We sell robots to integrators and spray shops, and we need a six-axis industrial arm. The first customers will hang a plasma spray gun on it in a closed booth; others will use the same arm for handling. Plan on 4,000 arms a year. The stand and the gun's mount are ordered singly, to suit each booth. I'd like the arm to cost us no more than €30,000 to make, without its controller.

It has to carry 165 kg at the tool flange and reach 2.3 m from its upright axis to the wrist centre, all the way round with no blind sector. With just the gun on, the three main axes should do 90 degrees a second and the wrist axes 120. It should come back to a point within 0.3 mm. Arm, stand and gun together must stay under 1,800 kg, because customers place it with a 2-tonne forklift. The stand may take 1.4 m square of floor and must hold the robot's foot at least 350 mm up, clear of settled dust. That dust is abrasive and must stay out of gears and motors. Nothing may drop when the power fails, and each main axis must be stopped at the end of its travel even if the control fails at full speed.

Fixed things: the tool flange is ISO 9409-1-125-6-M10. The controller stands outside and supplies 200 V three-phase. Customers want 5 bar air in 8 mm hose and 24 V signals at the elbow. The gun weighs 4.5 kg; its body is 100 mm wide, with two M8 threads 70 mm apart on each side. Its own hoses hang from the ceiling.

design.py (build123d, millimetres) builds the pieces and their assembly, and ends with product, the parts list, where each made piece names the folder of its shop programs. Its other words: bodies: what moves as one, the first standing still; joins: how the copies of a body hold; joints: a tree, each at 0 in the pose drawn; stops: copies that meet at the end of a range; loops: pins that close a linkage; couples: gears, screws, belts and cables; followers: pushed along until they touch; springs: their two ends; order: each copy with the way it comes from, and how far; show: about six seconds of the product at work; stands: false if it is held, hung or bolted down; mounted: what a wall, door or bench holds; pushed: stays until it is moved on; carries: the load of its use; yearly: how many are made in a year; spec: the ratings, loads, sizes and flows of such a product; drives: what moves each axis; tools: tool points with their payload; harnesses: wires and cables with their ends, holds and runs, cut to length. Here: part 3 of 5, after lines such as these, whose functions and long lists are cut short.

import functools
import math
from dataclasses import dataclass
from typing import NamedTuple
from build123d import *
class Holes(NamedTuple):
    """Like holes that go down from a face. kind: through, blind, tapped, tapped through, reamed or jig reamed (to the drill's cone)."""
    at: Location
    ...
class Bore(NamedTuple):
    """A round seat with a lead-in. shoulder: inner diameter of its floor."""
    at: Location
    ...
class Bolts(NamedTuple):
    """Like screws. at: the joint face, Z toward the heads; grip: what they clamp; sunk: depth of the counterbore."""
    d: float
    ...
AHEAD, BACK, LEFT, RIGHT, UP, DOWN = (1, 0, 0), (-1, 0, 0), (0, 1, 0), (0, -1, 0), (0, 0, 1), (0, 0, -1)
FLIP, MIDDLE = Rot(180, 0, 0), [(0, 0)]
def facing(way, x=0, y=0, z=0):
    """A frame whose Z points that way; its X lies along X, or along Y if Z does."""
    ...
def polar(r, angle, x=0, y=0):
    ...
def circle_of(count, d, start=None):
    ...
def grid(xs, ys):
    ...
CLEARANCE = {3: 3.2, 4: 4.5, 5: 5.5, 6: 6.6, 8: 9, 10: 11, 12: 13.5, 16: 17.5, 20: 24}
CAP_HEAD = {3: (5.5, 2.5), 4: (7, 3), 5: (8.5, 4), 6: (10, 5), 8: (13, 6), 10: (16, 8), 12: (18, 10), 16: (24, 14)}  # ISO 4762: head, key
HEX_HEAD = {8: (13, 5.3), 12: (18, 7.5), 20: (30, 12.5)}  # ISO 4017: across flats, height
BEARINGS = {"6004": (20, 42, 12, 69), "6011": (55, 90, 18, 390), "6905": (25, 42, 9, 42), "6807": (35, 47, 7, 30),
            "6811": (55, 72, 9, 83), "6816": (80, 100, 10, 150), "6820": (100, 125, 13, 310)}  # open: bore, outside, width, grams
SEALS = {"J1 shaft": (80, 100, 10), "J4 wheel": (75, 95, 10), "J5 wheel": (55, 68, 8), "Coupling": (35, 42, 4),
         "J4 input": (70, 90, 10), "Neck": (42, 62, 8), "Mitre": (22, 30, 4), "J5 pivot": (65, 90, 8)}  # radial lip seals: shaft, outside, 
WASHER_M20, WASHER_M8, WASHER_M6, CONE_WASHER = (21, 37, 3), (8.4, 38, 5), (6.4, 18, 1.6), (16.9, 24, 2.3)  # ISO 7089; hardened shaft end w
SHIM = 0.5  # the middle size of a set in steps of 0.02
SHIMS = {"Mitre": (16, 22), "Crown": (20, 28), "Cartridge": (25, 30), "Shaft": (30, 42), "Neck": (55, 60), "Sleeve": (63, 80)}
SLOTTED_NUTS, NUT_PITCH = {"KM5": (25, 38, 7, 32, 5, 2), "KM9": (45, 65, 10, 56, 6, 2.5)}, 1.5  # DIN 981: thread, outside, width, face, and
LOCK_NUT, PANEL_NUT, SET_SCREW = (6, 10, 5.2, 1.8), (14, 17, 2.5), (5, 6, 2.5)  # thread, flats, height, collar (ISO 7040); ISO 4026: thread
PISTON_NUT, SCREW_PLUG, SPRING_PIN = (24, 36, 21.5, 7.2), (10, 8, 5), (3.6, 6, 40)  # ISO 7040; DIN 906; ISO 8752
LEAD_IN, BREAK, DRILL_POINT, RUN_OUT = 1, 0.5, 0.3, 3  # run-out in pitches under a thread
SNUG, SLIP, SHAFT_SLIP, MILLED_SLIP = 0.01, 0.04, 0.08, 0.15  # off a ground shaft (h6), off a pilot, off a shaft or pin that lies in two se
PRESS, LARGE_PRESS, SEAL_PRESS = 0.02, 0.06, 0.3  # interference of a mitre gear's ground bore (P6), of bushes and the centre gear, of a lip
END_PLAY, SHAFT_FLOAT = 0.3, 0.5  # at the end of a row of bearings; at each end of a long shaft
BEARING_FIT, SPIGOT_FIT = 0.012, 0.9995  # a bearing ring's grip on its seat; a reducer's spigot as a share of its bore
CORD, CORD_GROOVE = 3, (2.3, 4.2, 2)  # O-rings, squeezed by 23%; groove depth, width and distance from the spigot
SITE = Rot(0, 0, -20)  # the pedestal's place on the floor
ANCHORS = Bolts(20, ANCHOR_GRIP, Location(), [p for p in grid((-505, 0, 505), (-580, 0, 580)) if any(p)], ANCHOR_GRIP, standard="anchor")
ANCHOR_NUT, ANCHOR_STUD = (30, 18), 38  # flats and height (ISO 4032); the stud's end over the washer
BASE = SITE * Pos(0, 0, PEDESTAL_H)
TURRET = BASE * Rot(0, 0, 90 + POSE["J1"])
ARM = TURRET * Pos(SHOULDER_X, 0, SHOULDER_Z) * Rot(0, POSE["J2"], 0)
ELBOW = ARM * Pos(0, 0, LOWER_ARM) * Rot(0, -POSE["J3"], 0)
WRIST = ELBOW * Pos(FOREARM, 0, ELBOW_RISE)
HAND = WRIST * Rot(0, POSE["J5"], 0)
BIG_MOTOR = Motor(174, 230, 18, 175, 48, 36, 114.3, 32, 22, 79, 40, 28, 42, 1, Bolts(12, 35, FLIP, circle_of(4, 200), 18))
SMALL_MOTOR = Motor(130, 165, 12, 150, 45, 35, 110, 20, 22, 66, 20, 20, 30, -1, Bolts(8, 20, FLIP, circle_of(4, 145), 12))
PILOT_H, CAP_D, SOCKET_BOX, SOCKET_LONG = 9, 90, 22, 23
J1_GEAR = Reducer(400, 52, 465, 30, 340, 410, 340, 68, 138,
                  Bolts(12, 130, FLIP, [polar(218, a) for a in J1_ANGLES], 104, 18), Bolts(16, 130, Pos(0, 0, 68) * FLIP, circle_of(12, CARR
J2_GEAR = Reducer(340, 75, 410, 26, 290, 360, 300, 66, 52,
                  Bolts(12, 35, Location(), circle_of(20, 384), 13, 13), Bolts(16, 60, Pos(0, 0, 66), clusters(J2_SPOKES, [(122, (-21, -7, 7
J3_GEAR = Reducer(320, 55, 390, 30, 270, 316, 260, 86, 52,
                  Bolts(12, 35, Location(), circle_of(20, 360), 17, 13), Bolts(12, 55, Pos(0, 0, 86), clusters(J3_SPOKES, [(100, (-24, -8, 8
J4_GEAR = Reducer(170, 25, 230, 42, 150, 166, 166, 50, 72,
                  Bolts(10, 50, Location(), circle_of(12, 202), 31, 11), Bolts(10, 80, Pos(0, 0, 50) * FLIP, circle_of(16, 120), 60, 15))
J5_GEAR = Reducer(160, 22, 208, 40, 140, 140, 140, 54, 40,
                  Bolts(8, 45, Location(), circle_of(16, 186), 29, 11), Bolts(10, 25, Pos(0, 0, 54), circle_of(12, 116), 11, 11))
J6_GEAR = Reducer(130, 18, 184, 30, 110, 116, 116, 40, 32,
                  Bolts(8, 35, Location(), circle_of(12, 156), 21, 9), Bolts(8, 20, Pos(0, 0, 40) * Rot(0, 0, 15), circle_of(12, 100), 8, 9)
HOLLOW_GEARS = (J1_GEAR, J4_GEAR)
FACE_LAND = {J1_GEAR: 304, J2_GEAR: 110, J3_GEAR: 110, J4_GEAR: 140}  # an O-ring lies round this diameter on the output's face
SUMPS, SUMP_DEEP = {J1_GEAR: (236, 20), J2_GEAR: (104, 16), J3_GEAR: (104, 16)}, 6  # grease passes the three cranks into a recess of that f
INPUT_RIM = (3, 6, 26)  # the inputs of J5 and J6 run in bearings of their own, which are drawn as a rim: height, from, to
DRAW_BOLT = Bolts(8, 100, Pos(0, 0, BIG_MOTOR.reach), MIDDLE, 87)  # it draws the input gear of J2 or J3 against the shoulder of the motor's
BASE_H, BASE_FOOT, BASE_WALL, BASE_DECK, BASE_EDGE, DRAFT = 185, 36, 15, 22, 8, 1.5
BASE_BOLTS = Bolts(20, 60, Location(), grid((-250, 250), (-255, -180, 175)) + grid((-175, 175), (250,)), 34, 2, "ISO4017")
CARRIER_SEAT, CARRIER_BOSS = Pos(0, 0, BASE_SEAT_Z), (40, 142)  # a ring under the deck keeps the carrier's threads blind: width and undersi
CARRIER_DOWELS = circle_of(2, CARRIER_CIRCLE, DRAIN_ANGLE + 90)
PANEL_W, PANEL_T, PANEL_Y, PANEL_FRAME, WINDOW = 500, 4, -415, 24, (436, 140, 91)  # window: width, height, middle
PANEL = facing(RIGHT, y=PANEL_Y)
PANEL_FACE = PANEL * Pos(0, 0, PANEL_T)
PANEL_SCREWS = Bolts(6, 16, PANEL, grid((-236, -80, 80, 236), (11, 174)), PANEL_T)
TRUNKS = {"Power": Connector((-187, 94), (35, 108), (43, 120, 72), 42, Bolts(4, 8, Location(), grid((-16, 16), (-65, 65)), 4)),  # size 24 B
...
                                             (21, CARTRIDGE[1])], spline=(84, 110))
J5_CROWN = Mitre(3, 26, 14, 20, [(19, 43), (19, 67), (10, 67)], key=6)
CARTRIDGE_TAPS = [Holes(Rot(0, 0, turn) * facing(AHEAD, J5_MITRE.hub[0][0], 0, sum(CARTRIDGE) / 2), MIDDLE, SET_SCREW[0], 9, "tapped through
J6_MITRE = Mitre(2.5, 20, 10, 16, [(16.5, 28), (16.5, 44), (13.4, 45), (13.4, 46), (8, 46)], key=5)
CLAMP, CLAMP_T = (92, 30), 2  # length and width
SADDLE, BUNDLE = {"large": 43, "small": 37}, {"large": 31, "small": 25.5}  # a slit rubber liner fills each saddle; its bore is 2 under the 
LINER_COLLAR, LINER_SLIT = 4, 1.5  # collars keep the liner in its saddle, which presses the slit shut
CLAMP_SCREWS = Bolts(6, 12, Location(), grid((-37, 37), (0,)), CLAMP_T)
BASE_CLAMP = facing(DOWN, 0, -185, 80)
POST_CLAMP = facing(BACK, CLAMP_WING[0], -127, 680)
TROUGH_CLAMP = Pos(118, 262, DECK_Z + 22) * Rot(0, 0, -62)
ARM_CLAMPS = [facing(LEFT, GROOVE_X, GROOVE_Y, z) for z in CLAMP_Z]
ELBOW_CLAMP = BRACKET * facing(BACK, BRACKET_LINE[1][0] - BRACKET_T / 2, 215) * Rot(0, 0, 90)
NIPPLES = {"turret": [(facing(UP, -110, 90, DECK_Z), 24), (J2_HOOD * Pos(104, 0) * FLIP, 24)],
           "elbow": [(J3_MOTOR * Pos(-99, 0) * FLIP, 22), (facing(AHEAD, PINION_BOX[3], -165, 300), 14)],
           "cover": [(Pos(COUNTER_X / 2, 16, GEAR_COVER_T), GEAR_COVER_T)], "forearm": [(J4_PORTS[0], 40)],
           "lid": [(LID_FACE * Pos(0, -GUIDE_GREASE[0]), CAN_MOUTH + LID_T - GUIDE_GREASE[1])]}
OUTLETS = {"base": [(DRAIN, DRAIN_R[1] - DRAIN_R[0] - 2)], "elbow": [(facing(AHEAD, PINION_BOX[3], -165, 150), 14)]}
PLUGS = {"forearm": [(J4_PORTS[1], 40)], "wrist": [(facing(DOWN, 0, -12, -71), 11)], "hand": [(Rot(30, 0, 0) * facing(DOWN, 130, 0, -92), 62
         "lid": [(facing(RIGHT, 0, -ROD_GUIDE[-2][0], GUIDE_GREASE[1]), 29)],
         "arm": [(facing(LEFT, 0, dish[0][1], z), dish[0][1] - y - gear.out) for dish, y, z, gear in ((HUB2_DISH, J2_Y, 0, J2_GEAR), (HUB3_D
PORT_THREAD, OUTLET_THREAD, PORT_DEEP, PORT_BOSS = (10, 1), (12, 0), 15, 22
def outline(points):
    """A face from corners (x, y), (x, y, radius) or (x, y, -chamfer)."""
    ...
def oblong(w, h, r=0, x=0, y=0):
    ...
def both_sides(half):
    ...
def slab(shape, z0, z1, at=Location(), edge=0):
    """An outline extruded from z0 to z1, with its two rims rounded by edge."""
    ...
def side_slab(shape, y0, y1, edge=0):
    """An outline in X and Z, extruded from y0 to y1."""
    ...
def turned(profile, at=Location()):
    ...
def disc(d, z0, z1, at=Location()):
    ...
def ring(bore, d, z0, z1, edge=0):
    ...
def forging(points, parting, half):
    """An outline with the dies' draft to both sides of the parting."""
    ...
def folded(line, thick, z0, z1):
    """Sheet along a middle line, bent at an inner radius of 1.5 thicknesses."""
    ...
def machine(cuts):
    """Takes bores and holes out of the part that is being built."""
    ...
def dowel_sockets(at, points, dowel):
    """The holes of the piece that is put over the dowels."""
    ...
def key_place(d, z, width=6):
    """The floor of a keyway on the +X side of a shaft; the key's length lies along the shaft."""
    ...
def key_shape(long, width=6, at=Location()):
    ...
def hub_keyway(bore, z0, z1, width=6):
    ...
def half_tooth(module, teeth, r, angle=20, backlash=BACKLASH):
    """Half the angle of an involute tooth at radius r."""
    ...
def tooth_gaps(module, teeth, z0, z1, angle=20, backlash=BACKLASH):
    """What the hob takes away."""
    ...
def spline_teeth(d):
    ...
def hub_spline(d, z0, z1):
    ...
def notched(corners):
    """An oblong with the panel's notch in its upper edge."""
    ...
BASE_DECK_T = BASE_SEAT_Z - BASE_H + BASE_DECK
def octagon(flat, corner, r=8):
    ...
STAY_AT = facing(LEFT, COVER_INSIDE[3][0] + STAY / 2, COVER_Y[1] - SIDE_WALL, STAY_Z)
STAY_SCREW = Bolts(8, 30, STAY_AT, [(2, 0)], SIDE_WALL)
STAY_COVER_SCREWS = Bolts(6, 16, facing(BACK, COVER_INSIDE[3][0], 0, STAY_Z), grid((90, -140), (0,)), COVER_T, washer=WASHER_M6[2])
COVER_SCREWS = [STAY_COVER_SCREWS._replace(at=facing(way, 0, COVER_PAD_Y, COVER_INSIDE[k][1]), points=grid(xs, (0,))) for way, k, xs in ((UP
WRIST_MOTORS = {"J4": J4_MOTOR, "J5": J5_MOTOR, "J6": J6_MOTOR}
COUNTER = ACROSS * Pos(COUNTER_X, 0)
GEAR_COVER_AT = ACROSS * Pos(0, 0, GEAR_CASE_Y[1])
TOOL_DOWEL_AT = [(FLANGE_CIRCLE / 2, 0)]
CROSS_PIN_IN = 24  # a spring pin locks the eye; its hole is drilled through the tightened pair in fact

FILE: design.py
EYE_OUTLINE = [(-EYE[3] / 2, -EYE[2] - 3, 4), (EYE[3] / 2, -EYE[2] - 3, 4), (EYE[0], -12, 60), (EYE[0], EYE[0], EYE[0]), (-EYE[0], EYE[0], EYE[0]), (-EYE[0], -12, 60)]
EYE_CUTS = [Bore(Pos(0, 0, EYE[1] / 2), BUSH_D, EYE[1]), Holes(facing(RIGHT, y=-EYE[2]), MIDDLE, ROD_THREAD, ROD_STUDS[1] + 5, "tapped"),
            Holes(Pos(0, CROSS_PIN_IN - EYE[2], EYE[1] / 2), MIDDLE, SPRING_PIN[1], EYE[1])]


def make_rod_eye():
    with BuildPart() as eye:
        add(forging(EYE_OUTLINE, 0, EYE[1] / 2))
        add(disc(2 * EYE[3], 0, 5, EYE_CUTS[1].at), mode=Mode.SUBTRACT)
        machine(EYE_CUTS)
    return eye.part


def pin_profile(head, high, shank):
    return [(0, -shank), ((PIN_D - SHAFT_SLIP) / 2, -shank, -LEAD_IN), ((PIN_D - SHAFT_SLIP) / 2, 0), (head / 2, 0), (head / 2, high, -2), (0, high)]


def pin_cuts(high, bush_at):
    """Screw holes, and the grease way from the nipple to the bush."""
    top = Pos(0, 0, high)
    return [PIN_SCREWS.clear(), Holes(top, MIDDLE, 10, 8, "tapped", fine=1), Holes(top, MIDDLE, 9, high + bush_at + 4, "blind"), Holes(facing(LEFT, 0, PIN_D / 2, -bush_at), MIDDLE, 4, PIN_D / 2 - 2)]


def make_pin(sizes, bush_at):
    with BuildPart() as pin:
        add(turned(pin_profile(*sizes)))
        machine(pin_cuts(sizes[1], bush_at))
    return pin.part


def make_spring(which):
    outside, wire, *_ = SPRINGS[which]
    with BuildPart() as spring:  # the coils are drawn as a tube
        add(ring(outside - 2 * wire, outside, 0, SPRING_FITTED[which]))
    return spring.part


# ---- The J1 stop and the cable tube
SWING_OUTLINE = both_sides([(STOP_HUB / 2, -STOP_HUB / 2, STOP_HUB / 2), (STOP_HUB / 2, 12, 24), (STOP_FINGER[1] / 2, 37, 12),
                            (STOP_FINGER[1] / 2, STOP_FINGER[2], 3), (*STOP_BARB, 3), (4, STOP_FINGER[0], 4)])
SWING_CUTS = [Bore(Pos(0, 0, STOP_T), PIVOT_D, STOP_T)]


def make_swing_stop():
    with BuildPart() as stop:
        add(forging(SWING_OUTLINE, STOP_T / 2, STOP_T / 2))
        machine(SWING_CUTS)
    return stop.part


PIVOT = [(CLEARANCE[16] / 2, -PIVOT_DEEP), ((PIVOT_D - SHAFT_SLIP) / 2, -PIVOT_DEEP, -LEAD_IN), ((PIVOT_D - SHAFT_SLIP) / 2, STOP_T + 1), (PIVOT_HEAD[0] / 2, STOP_T + 1),
         (PIVOT_HEAD[0] / 2, STOP_T + 1 + PIVOT_HEAD[1], -5), (CLEARANCE[16] / 2, STOP_T + 1 + PIVOT_HEAD[1])]
LINER_STEP = (TUBE_BORE / 2 - 1.5, TUBE_LONG / 2 - 6)  # the liner rests here: radius and height
CABLE_TUBE = [(LINER_STEP[0], -TUBE_PILOT, -LEAD_IN), ((TUBE_D - SLIP) / 2, -TUBE_PILOT, -LEAD_IN), ((TUBE_D - SLIP) / 2, 0), (TUBE_FLANGE[0] / 2, 0, -BREAK),
              (TUBE_FLANGE[0] / 2, TUBE_FLANGE[1], -BREAK), (TUBE_D / 2, TUBE_FLANGE[1]), (TUBE_D / 2, TUBE_LONG, -2), (TUBE_BORE / 2, TUBE_LONG, -2), (TUBE_BORE / 2, LINER_STEP[1]), LINER_STEP]
TUBE_LINER = [(30, -BASE_DECK_T - 3, -2), (LINER_STEP[0] - 0.2, -BASE_DECK_T - 3, -BREAK), (LINER_STEP[0] - 0.2, LINER_STEP[1]), ((TUBE_BORE + 0.1) / 2, LINER_STEP[1], -BREAK),
              ((TUBE_BORE + 0.1) / 2, TUBE_LONG + 6, -BREAK), (30, TUBE_LONG + 6, -3)]  # the harness twists in it


DOG = [(0, -DOG_SEAT), ((DOG_D - SHAFT_SLIP) / 2, -DOG_SEAT, -LEAD_IN), ((DOG_D - SHAFT_SLIP) / 2, DOG_FREE, -LEAD_IN), (0, DOG_FREE)]
DOG_FLATS = [facing(way, 0, way[1] * DOG_NOSE[0] / 2, DOG_FREE) for way in (LEFT, RIGHT)]


def make_stop_dog():
    with BuildPart() as dog:
        add(turned(DOG))
        add([slab(oblong(DOG_D, 2 * DOG_NOSE[1]), 0, DOG_D / 2, at) for at in DOG_FLATS], mode=Mode.SUBTRACT)
        machine([DOG_SCREW.tapped(DOG_AT)])
    return dog.part


def make_cable_tube():
    with BuildPart() as tube:
        add(turned(CABLE_TUBE))
        machine([TUBE_SCREWS.clear(TUBE_SCREWS.at)])
    return tube.part


# ---- Gears and shafts
def tooth_span(profile):
    tip = max(p[0] for p in profile)
    return sorted(p[1] for p in profile if p[0] == tip)


def bore_span(profile, seat=0):
    """The keyed bore and its two ends. seat: its diameter, if it has a shoulder."""
    bore = seat / 2 or min(p[0] for p in profile)
    along = [p[1] for p in profile if p[0] <= bore]
    return 2 * bore, min(along), max(along)


def make_spur_gear(profile, module, teeth, key=6, seat=0):
    with BuildPart() as gear:
        add(turned(profile))
        add(hub_keyway(*bore_span(profile, seat), key), mode=Mode.SUBTRACT)
        add(tooth_gaps(module, teeth, *tooth_span(profile)), mode=Mode.SUBTRACT)
    return gear.part


def make_coupling():
    with BuildPart() as coupling:
        add(turned(COUPLING))
        add(hub_keyway(*bore_span(COUPLING)), mode=Mode.SUBTRACT)
        machine([COUPLING_TAP])
    return coupling.part

CENTRE_KEY_AT = key_place(CENTRE_HUB, CENTRE_KEY[1], 10)


def make_centre_gear():
    with BuildPart() as gear:
        add(turned(CENTRE_GEAR))
        add(key_shape(CENTRE_KEY[0], 10, CENTRE_KEY_AT), mode=Mode.SUBTRACT)
        add(tooth_gaps(J1_MODULE, J1_TEETH[1], *tooth_span(CENTRE_GEAR)), mode=Mode.SUBTRACT)
    return gear.part


def shaft_key(axis):
    d, _, start, _ = SHAFTS[axis]
    return key_place(d, start + KEY_IN)


def shaft_rounds(axis):
    """The ground diameters, each from and to."""
    d, _, start, end = SHAFTS[axis]
    return [(d - SHAFT_SLIP, start, J6_STEP), (SPLINE_D[axis] - SNUG, J6_STEP, end)] if axis == "J6" else [(d - SHAFT_SLIP, start, end)]


def make_drive_shaft(axis):
    (d, wall, start, end), (deep, long, cove) = SHAFTS[axis], SPLINE_NECK
    inside, teeth = (d / 2 - wall) * bool(wall), end - SPLINE_LONG
    *outside, nose = [(size / 2, z) for size, *span in shaft_rounds(axis) for z in span]
    coves = [(SPLINE_D[axis] / 2 - deep, teeth - long)] + [(SPLINE_D[axis] / 2 - J6_RELIEF, J6_STEP)] * (axis == "J6")
    with BuildPart() as shaft:
        add(turned([(inside, start), *outside, (*nose, -SHAFT_NOSE), (inside, end)]))
        add([turned(oblong(4 * cove, long + 2 * cove, cove, r + 2 * cove, z + long / 2)) for r, z in coves], mode=Mode.SUBTRACT)
        add(tooth_gaps(SPLINE_MODULE, spline_teeth(SPLINE_D[axis]), teeth, end, SPLINE_ANGLE, SPLINE_PLAY), mode=Mode.SUBTRACT)
        add(key_shape(KEY_LONG, at=shaft_key(axis)), mode=Mode.SUBTRACT)
        if axis == "J5":
            machine([NEEDLE_SEAT])
    return shaft.part


def spacer_profile(name):
    bore, d, start, end = SPACERS[name]
    return [(bore / 2, start), ((d - SLIP) / 2, start, -0.3), ((d - SLIP) / 2, end, -0.3), (bore / 2, end)]


MITRE_KEY_AT, SPUR_KEY_AT = key_place(J6_MITRE.bore, WRIST_KEYS[0], J6_MITRE.key), key_place(BEARINGS["6004"][0], WRIST_KEYS[1])


def make_wrist_shaft():
    with BuildPart() as shaft:
        add(turned(WRIST_SHAFT))
        add([key_shape(KEY_LONG, J6_MITRE.key, MITRE_KEY_AT), key_shape(KEY_LONG, at=SPUR_KEY_AT)], mode=Mode.SUBTRACT)
    return shaft.part


@functools.cache
def make_mitre_gear(mitre):
    """Straight teeth that run toward the apex, with the form of a spur gear on the back cone."""
    module, teeth, side = mitre.module, mitre.teeth, math.sqrt(0.5)
    pitch = module * teeth / 2
    toe = 1 - mitre.face * side / pitch
    heel = [(pitch + h * module * side, pitch - h * module * side, half_tooth(module, teeth / side, pitch / side + h * module) / side) for h in (-1.25, -0.5, 0.25, 1)]
    flanks = [(r / z, -half) for r, z, half in heel] + [(1.3 * heel[-1][0] / heel[-1][1], 0)] + [(r / z, half) for r, z, half in reversed(heel)]
    (root_r, root_z, _), (tip_r, tip_z, _) = heel[0], heel[-1]
    hub = [(r - PRESS / 2 * (r == mitre.bore / 2), *rest) for r, *rest in mitre.hub]
    with BuildPart() as gear:
        for z in (toe * tip_z - 1, max(p[1] for p in hub) + 1):
            with BuildSketch(Plane.XY.offset(z)):
                Polygon(*[polar(slope * z, 360 * k / teeth + half) for k in range(teeth) for slope, half in flanks], align=None)
        loft(ruled=True)
        blank = [(hub[-1][0], toe * root_z + 0.5), (toe * root_r - 0.5, toe * root_z + 0.5), (toe * tip_r - 0.1, toe * tip_z + 0.1), (tip_r - 0.1, tip_z + 0.1), (2 * pitch - hub[0][1], hub[0][1])]
        add(turned(blank + hub), mode=Mode.INTERSECT)
        add(hub_spline(mitre.bore, *mitre.spline) if mitre.spline else hub_keyway(mitre.bore, 0, 100, mitre.key), mode=Mode.SUBTRACT)
        if mitre is J5_MITRE:
            machine(CARTRIDGE_TAPS)
    return gear.part


# ---- Sheet metal
def make_connector_panel():
    with BuildPart() as panel:
        with BuildSketch():
            add(outline(notched(oblong(PANEL_W, BASE_H - 2, 4, 0, BASE_H / 2))))
            add([outline(oblong(*trunk.cutout, 2, *trunk.at)) for trunk in TRUNKS.values()], mode=Mode.SUBTRACT)
            with Locations(*USER_SOCKETS):
                Circle(USER_CUTOUT / 2, mode=Mode.SUBTRACT)
            with Locations(BATTERY_AT):
                RectangleRounded(BATTERY_BOX[0] + 1, BATTERY_BOX[1] + 1, 10, mode=Mode.SUBTRACT)
        extrude(amount=PANEL_T)
        machine([PANEL_SCREWS.clear(PANEL), *PANEL_CUTS])
    return panel.part


PANEL_TOP = Pos(0, 0, PANEL_T)
PANEL_CUTS = [*[trunk.screws.on(PANEL_TOP * Pos(*trunk.at)).tapped(through=PANEL_T) for trunk in TRUNKS.values()], BOND_SCREW.tapped(PANEL, PANEL_T),
              *[USER_SOCKET_SCREWS.on(PANEL_TOP * Pos(*p)).tapped(through=PANEL_T) for p in USER_SOCKETS], BATTERY_SCREWS.tapped(PANEL, PANEL_T),
              Holes(PANEL_TOP, AIR_UNIONS, UNION_THREAD[0], PANEL_T, "tapped through", fine=UNION_THREAD[1]), Holes(PANEL_TOP * Pos(*BOARD_AT), BOARD_SCREWS.points, STANDOFF[0], PANEL_T)]


def make_stop_bridge():
    with BuildPart() as bridge:
        add(folded(BRIDGE_LINE, BRIDGE_T, -BRIDGE_W / 2, BRIDGE_W / 2))
        machine([BRIDGE_SCREWS.clear(BRIDGE)])
    return bridge.part


def make_j1_motor_hood():
    with BuildPart() as hood:
        add(folded(J1_HOOD_LINE, HOOD_T, *J1_HOOD_SPAN))
        machine([J1_HOOD_SCREWS.clear(J1_HOOD)])
    return hood.part


def make_j2_motor_hood():
    with BuildPart() as hood:
        add(folded(J2_HOOD_LINE, HOOD_T, *J2_HOOD_SPAN))
        machine([J2_HOOD_SCREWS.clear(J2_HOOD)])
    return hood.part


def make_cable_guard():
    with BuildPart() as guard:
        add(slab(GUARD, 0, GUARD_T))
        machine([GUARD_SCREWS.clear(GUARD_AT)])
    return guard.part


def make_cable_plate():
    with BuildPart() as plate:
        with BuildSketch():
            RectangleRounded(*CABLE_PLATE[:2], 8)
        extrude(amount=CABLE_PLATE[2])
        machine([CABLE_PLATE_SCREWS.clear(CABLE_PLATE_AT)])
    return plate.part


def clamp_line(size):
    half, top = (SADDLE[size] + CLAMP_T) / 2, SADDLE[size] + CLAMP_T / 2
    return [(-CLAMP[0] / 2, CLAMP_T / 2), (-half, CLAMP_T / 2), (-half, top), (half, top), (half, CLAMP_T / 2), (CLAMP[0] / 2, CLAMP_T / 2)]


@functools.cache
def make_cable_clamp(size):
    with BuildPart() as clamp:
        add(folded(clamp_line(size), CLAMP_T, -CLAMP[1] / 2, CLAMP[1] / 2))
        machine([CLAMP_SCREWS.clear(facing(RIGHT))])
    return clamp.part


def liner_core(size):
    """The bore, and the slit that opens for the bundle."""
    with BuildPart() as core:
        with BuildSketch(Plane.XZ):
            Circle(BUNDLE[size] / 2)
            Rectangle(SADDLE[size] / 2 + 2 * LINER_COLLAR, LINER_SLIT, align=(Align.MIN, Align.CENTER))
        extrude(amount=CLAMP[1], both=True)
    return core.part


@functools.cache
def make_clamp_liner(size):
    wide, long = SADDLE[size], CLAMP[1] + 0.4
    with BuildPart() as liner:
        with BuildSketch():
            Rectangle(wide, long + 2 * LINER_COLLAR)
            with GridLocations(0, long + LINER_COLLAR, 1, 2):
                Rectangle(wide + 2 * LINER_COLLAR, LINER_COLLAR)
        extrude(amount=(wide + LINER_SLIT) / 2, both=True, taper=1)
        add(liner_core(size), mode=Mode.SUBTRACT)
    return liner.part


def make_elbow_bracket():
    narrow, wide = BRACKET_W
    top = BRACKET_LINE[-1][1]
    with BuildPart() as bracket:
        add(folded(BRACKET_LINE, BRACKET_T, -wide, wide))
        blank = both_sides([(narrow / 2, -1), (narrow / 2, top - 66, 10), (wide / 2, top - 40, 10), (wide / 2, top, 5)])
        add(slab(blank, -100, 100, Rot(0, 90, 0)), mode=Mode.INTERSECT)
        machine([BRACKET_SCREWS.clear(BRACKET), Holes(BRACKET.inverse() * ELBOW_CLAMP, CLAMP_SCREWS.points, CLEARANCE[6], BRACKET_T)])
    return bracket.part


STAY_CUTS = [STAY_SCREW.tapped(STAY_AT), STAY_COVER_SCREWS.tapped(STAY_AT, STAY)]


def make_cover_stay():
    with BuildPart() as stay:
        with BuildSketch():
            Rectangle(STAY, STAY)
        extrude(amount=-STAY_LONG)
        machine(STAY_CUTS)
    return stay.part


GUN_PLATE_SEAT = Bore(Pos(0, 0, GUN_PLATE_T), GUN_PLATE_BORE, GUN_PLATE_T, lead=0)
GUN_PLATE_CUTS = [GUN_PLATE_SEAT, Holes(GUN_PLATE_SEAT.at, TOOL_DOWEL_AT, TOOL_DOWEL[0], GUN_PLATE_T + 1, "reamed"), TOOL_SCREWS.clear(), CRADLE_SCREWS.tapped(through=GUN_PLATE_T)]


def make_gun_plate():
    with BuildPart() as plate:
        with BuildSketch():
            Circle(FLANGE_D / 2)
            add(outline(oblong(GUN_X + 60, CRADLE_W + 10, 8, GUN_X / 2 + 30)))
        extrude(amount=GUN_PLATE_T)
        machine(GUN_PLATE_CUTS)
    return plate.part


def make_gun_cradle():
    with BuildPart() as cradle:
        add(folded(CRADLE_LINE, CRADLE_T, -CRADLE_W / 2, CRADLE_W / 2))
        machine([b.clear(CRADLE) for b in (CRADLE_SCREWS, GUN_SCREWS[0])])
    return cradle.part


def make_backup_board():
    with BuildPart() as board:
        with BuildSketch():
            Rectangle(*BOARD[:2])
        extrude(amount=BOARD[2])
        machine([BOARD_SCREWS.clear(BOARD_PLACE)])
    return board.part


# ---- Bought motors: the flange lies on z = 0, the shaft points up
def cord_groove(spigot):
    deep, wide, land = CORD_GROOVE
    return ring(spigot + 2 * land, spigot + 2 * (land + wide), -deep, deep)


def motor_socket(motor, which):
    return (motor.square / 2 + motor.rise, -motor.apart * (which == "encoder"), SOCKET_BOX / 2 + motor.plugs * SOCKET_LONG - motor.flange - motor.stator)


@functools.cache
def make_motor_stator(motor):
    half, rear = motor.square / 2, -motor.flange - motor.stator
    with BuildPart() as stator:
        with BuildSketch():
            Rectangle(motor.square, motor.square)
            Circle(motor.corners / 2, mode=Mode.INTERSECT)
        extrude(amount=-motor.flange)
        add([slab(octagon(half - 1, 0.38 * half, 4), rear, -motor.flange), ring(motor.shaft, motor.pilot - SLIP, -2, PILOT_H, BREAK)])
        add(slab(oblong(2 * motor.rise + 14, motor.apart + motor.rise + 4, 5, half + motor.rise - 12, (motor.rise - motor.apart) / 2 - 8), rear, rear + SOCKET_BOX))
        add([disc(d, -14 * motor.plugs, 0, Pos(motor_socket(motor, which))) for which, d in (("power", motor.socket), ("encoder", 13))])
        add([disc(motor.shaft + 6.2, rear, PILOT_H), disc(half + 2, rear + 10, -motor.flange - 10), cord_groove(motor.pilot)], mode=Mode.SUBTRACT)
        machine([motor.bolts.clear()])
    return stator.part


@functools.cache
def make_motor_rotor(motor):
    rear, journal, magnets, key = -motor.flange - motor.stator, motor.shaft / 2 + 3, motor.square / 4, 10 if motor.shaft > 30 else 6
    seat = (motor.shaft - (SNUG if motor is BIG_MOTOR else SLIP)) / 2
    with BuildPart() as rotor:
        add(turned([(0, rear - motor.brake - 10), (journal, rear - motor.brake - 10), (journal, rear - 24), (1.4 * magnets, rear - 24), (1.4 * magnets, rear - 16), (journal, rear - 16),
                    (journal, rear + 11), (magnets, rear + 11), (magnets, -motor.flange - 11), (journal, -motor.flange - 11),
                    (journal, motor.shoulder), (seat, motor.shoulder), (seat, motor.reach, -LEAD_IN), (0, motor.reach)]))
        add(key_shape(motor.reach - motor.shoulder - 10, key, motor_key(motor, key)))
        machine([pinion_screw(motor).tapped()])
    return rotor.part


def motor_key(motor, width):
    return key_place(motor.shaft, (motor.reach + motor.shoulder) / 2, width)


def pinion_screw(motor):
    """Class 10.9. Its washer bridges the bore, and clamps the pinion against the shaft's shoulder."""
    return Bolts(8, 20, Pos(0, 0, motor.reach), MIDDLE, BREAK + WASHER_M8[2], standard="ISO4017")


@functools.cache
def make_motor_brake(motor):
    rear = -motor.flange - motor.stator
    with BuildPart() as brake:
        add(ring(motor.shaft + 6.2, motor.square - 10, rear - motor.brake, rear, 2))
        add(disc(0.7 * motor.square + 2, rear - 24.2, rear - 15.8), mode=Mode.SUBTRACT)
    return brake.part


@functools.cache
def make_motor_encoder(motor):
    rear = -motor.flange - motor.stator - motor.brake
    with BuildPart() as encoder:
        add(turned([(0, rear - motor.cap), (CAP_D / 2 - 3, rear - motor.cap, 8), (CAP_D / 2, rear), (0, rear)]))
        add(disc(motor.shaft + 6.2, rear - 11, rear), mode=Mode.SUBTRACT)
    return encoder.part


# ---- Bought reducers; their discs, cranks and main bearings stay undrawn
def case_holes(gear):
    return gear.case_bolts.tapped(through=gear.thick) if gear is J1_GEAR else gear.case_bolts.clear()


def output_holes(gear):
    return gear.out_bolts.clear() if gear in HOLLOW_GEARS else gear.out_bolts.tapped()


@functools.cache
def make_reducer_case(gear):
    inside, spigot = gear.carrier / 2 + 0.1, SPIGOT_FIT * gear.spigot / 2
    with BuildPart() as case:
        add(turned([(inside, -gear.back), (spigot, -gear.back, -LEAD_IN), (spigot, 0), (gear.flange / 2, 0, -LEAD_IN), (gear.flange / 2, gear.thick, -2), (inside, gear.thick)]))
        add(cord_groove(gear.spigot), mode=Mode.SUBTRACT)
        machine([case_holes(gear)])
    return case.part


@functools.cache
def make_reducer_output(gear):
    with BuildPart() as output:
        add(disc(gear.carrier, -gear.back, gear.thick + 2))
        add(turned([(0, gear.thick + 0.5), (SPIGOT_FIT * gear.nose / 2, gear.thick + 0.5), (SPIGOT_FIT * gear.nose / 2, gear.out, -LEAD_IN if gear in SUMPS else -BREAK), (0, gear.out)]))
        if gear.ring > gear.nose:
            add(disc(gear.ring, gear.thick + 0.5, gear.out - RECESS - 2))
        if gear is J4_GEAR:
            add(disc(NECK_BORE - SLIP, gear.out, gear.out + NECK_SLEEVE[0][1] - SHIM - NECK[0][0]))
        add(disc(gear.bore, -gear.back, gear.out + (10 if gear in HOLLOW_GEARS else -SUMP_DEEP)), mode=Mode.SUBTRACT)
        if gear is J4_GEAR:  # the shoulder that keeps its input gear in
            add(ring(SHAFTS["J4"][0], gear.bore + 2, J4_INPUT[3] - J4_X + END_PLAY, gear.out))
        if gear in FACE_LAND:
            add(cord_groove(FACE_LAND[gear]).moved(Pos(0, 0, gear.out)), mode=Mode.SUBTRACT)
        if gear in SUMPS:
            sump, d = SUMPS[gear]
            add([disc(sump, gear.out - SUMP_DEEP, gear.out), *[disc(d, -gear.back, gear.out, Pos(*p)) for p in circle_of(3, sump - d - 6)]], mode=Mode.SUBTRACT)
        if gear is J1_GEAR:
            machine([dowel_sockets(J1_AT.inverse() * CARRIER_SEAT, CARRIER_DOWELS, DOWEL)])
        if gear in (J5_GEAR, J6_GEAR):
            high, start, end = INPUT_RIM
            add(disc(gear.bore + 2 * high + SLIP, start - SLIP, end), mode=Mode.SUBTRACT)
        if gear is J6_GEAR:
            add(disc(MITRE_ROOM[0], -gear.back, -1), mode=Mode.SUBTRACT)
        machine([output_holes(gear)])
    return output.part


def make_input_sleeve(bore, d, seat, ends, through, key):
    """A reducer's hollow input gear: the keyed seat from and to, and its own two ends."""
    with BuildPart() as sleeve:
        add(ring(through, d - 0.2, *ends, BREAK))
        add([disc(bore, *seat), hub_keyway(bore, *seat, key)], mode=Mode.SUBTRACT)
    return sleeve.part


def input_end(gear, gap):
    """gap: from the motor's flange or the mitre gear's apex to the reducer's joint face."""
    return gap + gear.out - SUMP_DEEP - BREAK


INPUT_ENDS = {"J2": input_end(J2_GEAR, J2_Y - J2_SEAT_Y), "J3": input_end(J3_GEAR, J3_Y - J3_SEAT_Y)}
DRAW_BOLTS = {axis: DRAW_BOLT._replace(sunk=end - BIG_MOTOR.reach - DRAW_BOLT.grip) for axis, end in INPUT_ENDS.items()}


def make_main_input(axis, gear):
    with BuildPart() as pinion:
        add(make_input_sleeve(BIG_MOTOR.shaft, gear.bore, (BIG_MOTOR.shoulder, BIG_MOTOR.reach + 1), (BIG_MOTOR.shoulder, INPUT_ENDS[axis]), CLEARANCE[DRAW_BOLT.d], 10))
        machine([DRAW_BOLTS[axis].clear()])
    return pinion.part


def make_j4_input():
    (mouth, teeth, shoulder, end), d = J4_INPUT, SHAFTS["J4"][0]
    track, outside, back = SEALS["J4 input"][0] / 2, J4_GEAR.bore / 2 - 0.1, J4_X - J4_GEAR.back
    with BuildPart() as sleeve:
        add(turned([((d + FUNNEL) / 2, mouth, -5), (track, mouth, -2), (track, back), (outside, back), (outside, end, -BREAK), (d / 2 - 5, end), (d / 2 - 5, shoulder),
                    (d / 2 - 1.8 * SPLINE_MODULE, shoulder), (d / 2 - 1.8 * SPLINE_MODULE, teeth + 2), ((d + FUNNEL) / 2, teeth)]))
        add(hub_spline(d, teeth, shoulder), mode=Mode.SUBTRACT)
    return sleeve.part


def input_key(mitre):
    return key_place(mitre.bore, mitre.hub[-1][1] - 13, mitre.key)


def make_wrist_input(gear, mitre, gap):
    back, end, (high, *rim) = mitre.hub[-1][1], input_end(gear, gap), INPUT_RIM
    with BuildPart() as shaft:
        add(turned([(0, back - 26), (mitre.bore / 2, back - 26, -BREAK), (mitre.bore / 2, back + SHIM), (gear.bore / 2 - 0.1, back + SHIM), (gear.bore / 2 - 0.1, end), (0, end)]))
        add(disc(gear.bore + 2 * high, *rim, Pos(0, 0, gap)))
        add(key_shape(KEY_LONG, mitre.key, input_key(mitre)), mode=Mode.SUBTRACT)
    return shaft.part


# ---- Standard parts
@functools.cache
def make_screw(standard, d, length):
    with BuildPart() as screw:
        if standard == "ISO4017":
            flats, high = HEX_HEAD[d]
            with BuildSketch():
                RegularPolygon(flats / 2, 6, major_radius=False)
            extrude(amount=high)
        elif standard == "anchor":
            add([make_nut(d, *ANCHOR_NUT), turned([(0, 0), (d / 2, 0), (d / 2, ANCHOR_STUD, -3), (0, ANCHOR_STUD)])])
        else:
            head, key = CAP_HEAD[d]
            add(turned([(0, 0), (head / 2, 0), (head / 2, d, -d / 10), (0, d)]))
            with BuildSketch(Plane.XY.offset(d)):
                RegularPolygon(key / 2, 6, major_radius=False)
            extrude(amount=-0.55 * d, mode=Mode.SUBTRACT)
        add(turned([(0, -length), (d / 2, -length, -min(0.6, 0.12 * d)), (d / 2, 0), (0, 0)]))
    return screw.part


@functools.cache
def make_set_screw(d, length, key):
    with BuildPart() as screw:
        add(turned([(0, -length), (d / 2, -length, -0.6), (d / 2, 0), (0, 0)]))
        with BuildSketch():
            RegularPolygon(key / 2, 6, major_radius=False)
        extrude(amount=-min(key, length / 2), mode=Mode.SUBTRACT)
    return screw.part


@functools.cache
def make_nut(d, flats, high, collar=0):
    with BuildPart() as nut:
        with BuildSketch():
            RegularPolygon(flats / 2, 6, major_radius=False)
            Circle(d / 2, mode=Mode.SUBTRACT)
        extrude(amount=high)
        if collar:
            add(turned([(d / 2, high), (flats / 2 - 0.3, high), (flats / 2 - 1, high + collar), (d / 2, high + collar)]))
    return nut.part


@functools.cache
def make_ring(bore, d, high):
    """A washer, bush, shaft seal or standoff."""
    with BuildPart() as piece:
        add(ring(bore, d, 0, high))
    return piece.part


def make_slotted_nut(size):
    thread, d, wide, face, slot, deep = SLOTTED_NUTS[size]
    with BuildPart() as nut:
        add(turned([(thread / 2, 0), (face / 2, 0), (d / 2, (d - face) / 4), (d / 2, wide), (thread / 2, wide)]))
        with BuildSketch():
            with PolarLocations(d / 2, 4):
                Rectangle(2 * deep, slot)
        extrude(amount=wide, mode=Mode.SUBTRACT)
    return nut.part


def make_lip_seal(name):
    shaft, d, wide = SEALS[name]
    return make_ring(shaft, d + SEAL_PRESS, wide)


@functools.cache
def make_bearing_ring(size, which):
    bore, d, wide, _ = BEARINGS[size]
    split, track = (bore + round(share * (d - bore)) for share in (0.32, 0.7))
    with BuildPart() as race:  # the row of balls is drawn as a rim of the inner ring
        if which == "inner":
            add([ring(bore - BEARING_FIT, split, 0, wide, 0.3), ring(split - 1, track, 0.3 * wide, 0.7 * wide)])
        else:
            add(ring(split + 0.2, d + BEARING_FIT, 0, wide, 0.3))
            add(disc(track + 0.1, 0.3 * wide - 0.05, 0.7 * wide + 0.05), mode=Mode.SUBTRACT)
    return race.part


@functools.cache
def make_o_ring(spigot, land=CORD_GROOVE[2]):
    with BuildPart() as cord:
        Torus(spigot / 2 + land + CORD / 2, CORD / 2)
    return cord.part


@functools.cache
def make_key(long, width):
    with BuildPart() as key:
        add(key_shape(long, width))
    return key.part


@functools.cache
def make_dowel(d, long):
    r = (d + DOWEL_OVERSIZE) / 2
    with BuildPart() as dowel:
        add(turned([(0, 0), (r, 0, -d / 10), (r, long, -d / 10), (0, long)]))
    return dowel.part


def make_flanged_bush():
    with BuildPart() as bush:
        add([ring(PIN_D, BUSH_D + LARGE_PRESS, -TRUNNION_BUSH, 0), ring(PIN_D, BUSH_FLANGE[0], 0, BUSH_FLANGE[1])])
    return bush.part


@functools.cache
def make_buffer(axis):
    with BuildPart() as buffer:
        with BuildSketch():
            RectangleRounded(STOPS[axis].wide, BUFFER_T, 5)
        extrude(amount=STOPS[axis].long)
        machine([BUFFER_SCREWS[axis].clear()])
    return buffer.part


@functools.cache
def make_grease_nipple():
    with BuildPart() as nipple:  # DIN 71412 A
        add(turned([(0, -5.5), (5, -5.5, -0.6), (5, 0), (3, 0), (3, 3), (2.5, 4.4), (2.5, 5.8), (3.25, 6.8), (3.25, 7.9), (1.6, 10.5), (0, 10.5)]))
        with BuildSketch():
            RegularPolygon(5.5, 6, major_radius=False)
        extrude(amount=3)
    return nipple.part


def make_grommet():
    with BuildPart() as grommet:
        add(ring(ENTRY_D - 8, ENTRY_D + 4, -SIDE_WALL - 4, 4, 1.5))
        add(ring(ENTRY_D, ENTRY_D + 10, -SIDE_WALL, 0), mode=Mode.SUBTRACT)
    return grommet.part


# ---- Bought fittings of the panel, and the gun
def make_trunk_socket(trunk):
    wide, long, _ = trunk.hood
    with BuildPart() as socket:
        add([slab(oblong(wide, long + 20, 4), 0, trunk.screws.grip), slab(oblong(wide, long, 5), 0, SOCKET_H)])
        add(slab(oblong(trunk.cutout[0] - 1, trunk.cutout[1] - 1, 2), -SOCKET_TAIL, 0))
        add([side_slab([(side * (wide / 2 + x), SOCKET_H + z) for x, z in LATCH], -15, 15) for side in (-1, 1)])
        add(slab(oblong(*trunk.cutout, 2), SOCKET_H - 12, SOCKET_H), mode=Mode.SUBTRACT)
        machine([trunk.screws.clear()])
    return socket.part


def make_trunk_hood(trunk):
    wide, long, high = trunk.hood
    gland, r = facing(RIGHT, 0, -long / 2, GLAND_Z), trunk.gland / 2
    with BuildPart() as hood:
        add(slab([(-long / 2, 0), (long / 2, 0), (long / 2, high - 22, 10), (long / 2 - 24, high, 10), (-long / 2, high, 6)], -wide / 2, wide / 2, facing(AHEAD)))
        add([slab(oblong(*trunk.cutout, 2), -12, 0), slab(circle_of(6, 2.4 * r), 0, 10, gland), turned([(0, 0), (r, 0), (r, GLAND_LONG, 5), (0, GLAND_LONG)], gland)])
        add(side_slab(both_sides([(wide / 2, 4), (wide / 2 + 1, 7), (wide / 2 + 1, LATCH_Z)]), -12, 12))  # the ribs that the levers catch
    return hood.part


@functools.cache
def make_user_socket():
    with BuildPart() as socket:
        add([slab(oblong(44, 44, 5), 0, USER_SOCKET_SCREWS.grip), slab(oblong(34, 34, 12), 0, 26), disc(USER_CUTOUT - 2, -USER_TAIL, 0)])
        add(side_slab(USER_LEVER, -10, 10))
        add(disc(24, 14, 26), mode=Mode.SUBTRACT)
        machine([USER_CONTACTS, USER_SOCKET_SCREWS.clear()])
    return socket.part


def make_socket_cap():
    with BuildPart() as cap:
        add([slab(oblong(40, 58, -10), 26, 38, edge=2), disc(24 + LARGE_PRESS, 18, 26)])
    return cap.part


@functools.cache
def make_air_union():
    d, high, leg = UNION_ELBOW
    with BuildPart() as union:
        add(turned([(0, -UNION_TAIL), (6, -UNION_TAIL), (6, -12), (UNION_THREAD[0] / 2, -11), (UNION_THREAD[0] / 2, high), (0, high)]))
        add([slab(circle_of(6, 25), 0, 8), turned([(0, -d / 2 - 2), (d / 2, -d / 2 - 2, 3), (d / 2, leg, 2), (0, leg)], facing(RIGHT, z=high))])
        add([disc(5, -UNION_TAIL, high), disc(8, -4, leg, facing(RIGHT, z=high))], mode=Mode.SUBTRACT)
    return union.part


CELLS = grid((-18, 18), (-17.5, 17.5))


def make_battery_box():
    rim = BATTERY_SCREWS.grip - BATTERY_LID[2]
    with BuildPart() as box:
        add([slab(oblong(*BATTERY_LID[:2], 14), 0, rim), slab(oblong(*BATTERY_BOX[:2], 10), -BATTERY_BOX[2], 0)])
        add([disc(CELL[0] + 1.4, rim - CELL[1], rim, Pos(*p)) for p in CELLS], mode=Mode.SUBTRACT)
        machine([BATTERY_SCREWS.clear(BATTERY_SCREWS.at)])
    return box.part


def make_battery_lid():
    with BuildPart() as lid:
        add(slab(oblong(*BATTERY_LID[:2], 14), BATTERY_SCREWS.grip - BATTERY_LID[2], BATTERY_SCREWS.grip))
        fillet(lid.edges().group_by(Axis.Z)[-1], 2)
        machine([BATTERY_SCREWS.clear(BATTERY_SCREWS.at)])
    return lid.part


@functools.cache
def make_cell():
    with BuildPart() as cell:
        add([disc(CELL[0], 0, CELL[1] - 1.5), disc(9, 0, CELL[1])])
    return cell.part


def make_spray_gun():
    with BuildPart() as gun:
        add(slab(oblong(2 * CRADLE_LINE[-1][0] - CRADLE_T, 60, 12), 85, 185))
        add(turned([(0, 24), (26, 24, 6), (26, 60), (38, 66), (38, 190, 6), (18, 196), (14, 216), (4, 216), (4, 190), (0, 190)]))
        add([disc(20, 0, 62, facing(way, z=z)) for way in (LEFT, RIGHT) for z in (44, 110)])  # water, current and gas unions
        machine([b.tapped(GUN_AT) for b in GUN_SCREWS])
    return gun.part


# ---- Places
def point(frame, x=0, y=0, z=0):
    return [round(v, 3) for v in (frame * Pos(x, y, z)).position]


def way(frame, x=0, y=0, z=1):
    return [round(v, 7) for v in ((frame * Pos(x, y, z)).position - frame.position).normalized()]


def meshed(place, teeth, mate, mate_teeth, contact):
    """A gear's place, turned so that its teeth stand in its mate's gaps at the pitch point."""
    angles = [math.degrees(math.atan2(p.Y, p.X)) for p in ((at.inverse() * Pos(*contact)).position for at in (place, mate))]
    runs = [Vector(way(at * Rot(0, 0, angle), 0, 1, 0)) for at, angle in zip((place, mate), angles)]
    return place * Rot(0, 0, (angles[0] * teeth - math.copysign(mate_teeth, runs[0].dot(runs[1])) * angles[1] - 180) % 360 / teeth)


def spur_meshed(place, teeth, mate, mate_teeth):
    return meshed(place, teeth, mate, mate_teeth, (place.position + mate.position) / 2)

SHAFT_LINE, NECK_LINE = ELBOW * DRIVE, WRIST * facing(BACK)
BIG_MOTORS = [TURRET * J1_MOTOR, TURRET * J2_MOTOR, ELBOW * J3_MOTOR]
SMALL_MOTORS = [ELBOW * at for at in WRIST_MOTORS.values()]
BIG_ROTORS = [spur_meshed(BIG_MOTORS[0], J1_TEETH[0], TURRET, J1_TEETH[1]), *BIG_MOTORS[1:]]
SMALL_ROTORS = [*[spur_meshed(at, ELBOW_TEETH[0], SHAFT_LINE, ELBOW_TEETH[1]) for at in SMALL_MOTORS[:2]], SHAFT_LINE * Pos(0, 0, GEARBOX_X[0])]
ELBOW_PINIONS = [SMALL_ROTORS[0] * Pos(0, 0, SMALL_MOTOR.reach + BREAK) * FLIP, SMALL_ROTORS[1] * Pos(0, 0, SMALL_MOTOR.shoulder)]
PINION_SCREWS = [pinion_screw(BIG_MOTOR).on(BIG_ROTORS[0]), *[pinion_screw(SMALL_MOTOR).on(at) for at in SMALL_ROTORS[:2]]]
J5_INPUT = meshed(WRIST * facing(RIGHT), J5_CROWN.teeth, NECK_LINE, J5_MITRE.teeth, point(WRIST, -100, -100))
CROSS_SHAFT = meshed(WRIST * ACROSS, J6_MITRE.teeth, NECK_LINE, J6_MITRE.teeth, point(WRIST, -100, 100))
COUNTER_SHAFT = spur_meshed(HAND * COUNTER, HAND_TEETH, CROSS_SHAFT, HAND_TEETH)
J6_INPUT = meshed(HAND * facing(AHEAD, COUNTER_X), J6_MITRE.teeth, COUNTER_SHAFT, J6_MITRE.teeth, point(HAND, COUNTER_X + 100, 100))
GEARS = {"J1": TURRET * J1_AT, "J2": TURRET * J2_AT, "J3": ELBOW * J3_AT, "J4": ELBOW * J4_AT, "J5": WRIST * J5_AT, "J6": HAND * J6_AT}
IN_GROOVE = Pos(0, 0, CORD_GROOVE[0] / 2)
PINS = [TURRET * TRUNNIONS[0], TURRET * TRUNNIONS[1], ARM * CRANK_AT]
BUFFER_PLACES = {"J2": [TURRET * at for at in J2_BUFFERS], "J3": [ELBOW * at for at in J3_BUFFERS]}
OUTPUTS = {J1_GEAR: BASE * J1_AT, J2_GEAR: ARM * ARM_J2, J3_GEAR: ARM * ARM_J3, J4_GEAR: GEARS["J4"]}
EYE_PLACE = BALANCER * facing(RIGHT, z=CRANK.length)
LARGE_CLAMPS = [BASE * BASE_CLAMP, TURRET * POST_CLAMP]
SMALL_CLAMPS = [TURRET * TROUGH_CLAMP, *[ARM * at for at in ARM_CLAMPS], ELBOW * ELBOW_CLAMP]
BRACKET_CLAMP_SCREWS = CLAMP_SCREWS._replace(length=16).on(SMALL_CLAMPS[3])
SET_SCREW_PLACES = [SHAFT_LINE * facing(LEFT, 0, (SHAFTS["J6"][0] - SHAFT_SLIP) / 2 + SET_SCREW[1], COUPLING_TAP.at.position.Z),
                    *[NECK_LINE * tap.at * Pos(0, 0, (SPACERS["Mitre"][1] - SLIP) / 2 + SET_SCREW[1] - J5_MITRE.hub[0][0]) for tap in CARTRIDGE_TAPS]]
TRUNK_PLACES = {name: BASE * PANEL_FACE * Pos(*trunk.at) for name, trunk in TRUNKS.items()}
USER_PLACES = [BASE * PANEL_FACE * Pos(*p) for p in USER_SOCKETS] + [ELBOW * USER_WALL * Pos(*p) for p in ELBOW_SOCKETS]
UNION_PLACES = [BASE * PANEL_FACE * Pos(*p) for p in AIR_UNIONS] + [ELBOW * USER_WALL * Pos(*p) for p in ELBOW_UNIONS]
COVER_FIXINGS = [b.on(ELBOW) for b in (*COVER_SCREWS, STAY_COVER_SCREWS)]
UNION_MOUTHS = [point(at, 0, 4 - UNION_ELBOW[2], UNION_ELBOW[1]) for at in UNION_PLACES]
GREASED = {"base": BASE, "turret": TURRET, "arm": ARM, "lid": BALANCER, "elbow": ELBOW, "forearm": SHAFT_LINE, "wrist": WRIST, "hand": HAND, "cover": HAND * GEAR_COVER_AT}
NIPPLE_PLACES, OUTLET_PLACES, PLUG_PLACES = ([GREASED[link] * at for link in ports for at, _ in ports[link]] for ports in (NIPPLES, OUTLETS, PLUGS))
NIPPLE_PLACES += [at * Pos(0, 0, TRUNNION_PIN[1]) for at in PINS]
KEY_PLACES = [SHAFT_LINE * shaft_key(axis) for axis in SHAFTS] + [shaft * SPUR_KEY_AT for shaft in (CROSS_SHAFT, COUNTER_SHAFT)] + [J5_INPUT * input_key(J5_CROWN)]
MITRE_KEY_PLACES = [CROSS_SHAFT * MITRE_KEY_AT, COUNTER_SHAFT * MITRE_KEY_AT, J6_INPUT * input_key(J6_MITRE)]

# Each lip seal: its place and the piece that it is pressed into. They close every grease room, and run on ground steel
SEAL_SEATS = {"J1 shaft": (TURRET * Pos(0, 0, SEAL_Z), "Turret-1"), "J4 wheel": (SHAFT_LINE * Pos(0, 0, 335), "Forearm-1"), "J5 wheel": (SHAFT_LINE * Pos(0, 0, 263), "J4 wheel-1"),
              "Coupling": (SHAFT_LINE * Pos(0, 0, 239), "J5 wheel-1"), "J4 input": (SHAFT_LINE * facing(DOWN, z=BULKHEAD[1]), "Forearm-1"),
              "Neck": (NECK_LINE * Pos(0, 0, 107), "Neck sleeve-1"), "Mitre": (NECK_LINE * Pos(0, 0, 74), "J5 driving mitre gear-1"),
              "J5 pivot": (HAND * ACROSS * Pos(0, 0, GEAR_CASE_Y[0]), "Hand housing-1")}

# Each bearing: its place, the piece round it and the piece in it
SEATS = {"6820": [(TURRET * Pos(0, 0, GEAR_ROOM_Z), "Turret-1", "Centre gear-1")],
         "6816": [(SHAFT_LINE * Pos(0, 0, J4_WHEEL[4][1]), "Forearm-1", "J4 wheel-1")],
         "6811": [(SHAFT_LINE * Pos(0, 0, J4_WHEEL[0][1]), "J4 wheel-1", "J5 wheel-1"), (NECK_LINE * Pos(0, 0, -NECK_SEAT_X[1]), "Wrist housing-1", "J5 driving mitre gear-1"),
                  (WRIST * facing(AHEAD, NECK_SEAT_X[0]), "Wrist housing-1", "J5 driving mitre gear-1")],
         "6011": [(WRIST * ACROSS * Pos(0, 0, SEAL_SLEEVE[-1][1]), "Hand housing-1", "Wrist housing-1")],
         "6807": [(SHAFT_LINE * Pos(0, 0, COUPLING[2][1]), "J5 wheel-1", "J6 coupling-1")],
         "6905": [(NECK_LINE * Pos(0, 0, z), "J5 driving mitre gear-1", "J6 driving mitre gear-1") for z in (CARTRIDGE[0], SPACERS["Mitre"][3])],
         "6004": [(HAND * ACROSS * Pos(0, 0, SHAFT_SEAT_Y), "Wrist housing-1", "Wrist shaft-1"), (HAND * COUNTER * Pos(0, 0, SHAFT_SEAT_Y), "Hand housing-1", "Wrist shaft-2"),
                  (HAND * GEAR_COVER_AT, "Gear cover-1", "Wrist shaft-1"), (HAND * GEAR_COVER_AT * Pos(COUNTER_X, 0), "Gear cover-1", "Wrist shaft-2")]}

# Each shim: its place and the piece that it lies on
SHIM_SEATS = {"Mitre": [(J6_INPUT * Pos(0, 0, J6_MITRE.hub[-1][1]), "J6 reducer input-1")], "Crown": [(J5_INPUT * Pos(0, 0, J5_CROWN.hub[-1][1]), "J5 reducer input-1")],
              "Cartridge": [(NECK_LINE * Pos(0, 0, z), "J6 driving mitre gear-1") for z in (CARTRIDGE[0] - SHIM, CARTRIDGE[1])],
              "Shaft": [(at * Pos(0, 0, BEARINGS["6004"][2] if seat == "Gear cover-1" else -SHIM), seat) for at, seat, _ in SEATS["6004"]],
              "Neck": [(WRIST * facing(AHEAD, NECK_SEAT_X[1]), "J5 driving mitre gear-1")], "Sleeve": [(WRIST * facing(BACK, NECK_SLEEVE[0][1]), "Neck sleeve-1")]}

# Each set of screws, with the piece that it holds. Cap screws are of class 12.9 and take half torque on aluminium; all but the earth screws have threadlocker, which is not drawn
SCREWS = {
    "Anchor bolt": [("Floor plate-1", ANCHORS.on(SITE))],
    "Base bolt": [("Base-1", BASE_BOLTS.on(BASE))],
    "Earth screw": [("Earth wire", EARTH_SCREW.on(BASE))],
    "Panel earth screw": [("Bonding lead", BOND_SCREW.on(BASE))],
    "Socket screw": [*[(f"{name} socket-1", TRUNKS[name].screws.on(at)) for name, at in TRUNK_PLACES.items()],
                     *[(f"User socket-{k}", USER_SOCKET_SCREWS.on(at)) for k, at in enumerate(USER_PLACES, 1)]],
    "Battery screw": [("Battery lid-1", BATTERY_SCREWS.on(BASE))],
    "Board screw": [("Backup board-1", BOARD_SCREWS.on(BASE))],
    "Tube screw": [("Cable tube-1", TUBE_SCREWS.on(BASE))],
    "Stop screw": [("Stop pivot-1", PIVOT_SCREW.on(BASE))],
    "J1 carrier screw": [("J1 reducer carrier-1", J1_GEAR.out_bolts.on(BASE * J1_AT))],
    "J1 case screw": [("Turret-1", J1_GEAR.case_bolts.on(GEARS["J1"]))],
    "Main case screw": [(f"{axis} reducer case-1", gear.case_bolts.on(GEARS[axis])) for axis, gear in (("J2", J2_GEAR), ("J3", J3_GEAR))],
    "Main motor screw": [(f"Main motor stator-{k}", BIG_MOTOR.bolts.on(at)) for k, at in enumerate(BIG_MOTORS, 1)],
    "J2 hub screw": [("Lower arm-1", J2_GEAR.out_bolts.on(ARM * ARM_J2))],
    "Draw bolt": [(f"{axis} reducer input-1", bolt.on(at)) for (axis, bolt), at in zip(DRAW_BOLTS.items(), BIG_ROTORS[1:])],
    "Buffer screw": [(f"{name}-{k}", BUFFER_SCREWS[axis].on(at)) for axis, name in (("J2", "Large buffer"), ("J3", "Buffer")) for k, at in enumerate(BUFFER_PLACES[axis], 1)],
    "J3 hub screw": [("J3 reducer output-1", J3_GEAR.out_bolts.on(ARM * ARM_J3))],
    "Side plate screw": [("Side plate-1", SIDE_BOLTS.on(TURRET))],
    "Screw M12x45": [("Balancer lid-1", LID_SCREWS.on(BALANCER)), ("Forearm-1", FOREARM_BOLTS.on(ELBOW)), ("Stop dog-1", DOG_SCREW.on(TURRET))],
    "Screw M6x16": [("Connector panel-1", PANEL_SCREWS.on(BASE)), ("Small cable clamp-4", BRACKET_CLAMP_SCREWS), *[("Elbow cover-1", b) for b in COVER_FIXINGS],
                    *[(pin, PIN_SCREWS.on(at)) for pin, at in zip(("Trunnion pin-1", "Trunnion pin-2", "Crank pin-1"), PINS)]],
    "Screw M8x20": [*[(f"Wrist motor stator-{k}", SMALL_MOTOR.bolts.on(at)) for k, at in enumerate(SMALL_MOTORS, 1)], ("Tool flange-1", J6_GEAR.out_bolts.on(GEARS["J6"]))],
    "J4 case screw": [("J4 reducer case-1", J4_GEAR.case_bolts.on(GEARS["J4"]))],
    "J4 output screw": [("J4 reducer output-1", J4_GEAR.out_bolts.on(GEARS["J4"]))],
    "J5 case screw": [("J5 reducer case-1", J5_GEAR.case_bolts.on(GEARS["J5"]))],
    "J6 case screw": [("J6 reducer case-1", J6_GEAR.case_bolts.on(GEARS["J6"]))],
    "Screw M10x25": [("Hand cheek-1", J5_GEAR.out_bolts.on(HAND * J5_AT)), ("Gun plate-1", TOOL_SCREWS.on(HAND * TOOL))],
    "Cheek screw": [("Hand cheek-1", CHEEK_SCREWS.on(HAND))],
    "Gear cover screw": [("Gear cover-1", GEAR_COVER_SCREWS.on(HAND))],
    "Stay screw": [("Cover stay-1", STAY_SCREW.on(ELBOW))],
    "Screw M8x16": [("Stop bridge-1", BRIDGE_SCREWS.on(BASE)), ("Elbow bracket-1", BRACKET_SCREWS.on(ELBOW)), ("Gun cradle-1", CRADLE_SCREWS.on(HAND * TOOL)),
                    *[("Spray gun-1", b.on(HAND * TOOL)) for b in GUN_SCREWS], ("Turret-1", TABLE_SCREW.on(TURRET))],
    "Pinion screw": [(f"Pinion washer-{k}", b) for k, b in enumerate(PINION_SCREWS, 1)],
    "Screw M6x12": [("Cable guard-1", GUARD_SCREWS.on(TURRET)), ("J1 motor hood-1", J1_HOOD_SCREWS.on(TURRET)), ("J2 motor hood-1", J2_HOOD_SCREWS.on(TURRET)),
                    ("Cable plate-1", CABLE_PLATE_SCREWS.on(ARM)),
                    *[(f"Large cable clamp-{k}", CLAMP_SCREWS.on(at)) for k, at in enumerate(LARGE_CLAMPS, 1)],
                    *[(f"Small cable clamp-{k}", CLAMP_SCREWS.on(at)) for k, at in enumerate(SMALL_CLAMPS[:3], 1)]],
    "Seal bolt": [(beside_it, Bolts(OUTLET_THREAD[0], 12, at, MIDDLE, 0, standard="ISO4017")) for beside_it, at in zip(("J1 reducer carrier-1", "Grease nipple-4"), OUTLET_PLACES)],
}


def screws(name):
    return [b.at * Pos(*p, b.grip + b.washer) * make_screw(b.standard, b.d, b.length) for _, b in SCREWS[name] for p in b.points]


def liners(size, places):
    return [at * Pos(0, 0, SADDLE[size] / 2) * make_clamp_liner(size) for at in places]


def lip_seal(name):
    return SEAL_SEATS[name][0] * make_lip_seal(name)


def dowels(at, points, dowel):
    return [at * Pos(*p, -dowel[2]) * make_dowel(*dowel[:2]) for p in points]


def shims(name):
    bore, d = SHIMS[name]
    return [at * make_ring(bore + SHAFT_SLIP, d - SHAFT_SLIP, SHIM) for at, _ in SHIM_SEATS[name]]


def face_ring(gear):
    return OUTPUTS[gear] * Pos(0, 0, gear.out) * FLIP * IN_GROOVE * make_o_ring(FACE_LAND[gear])
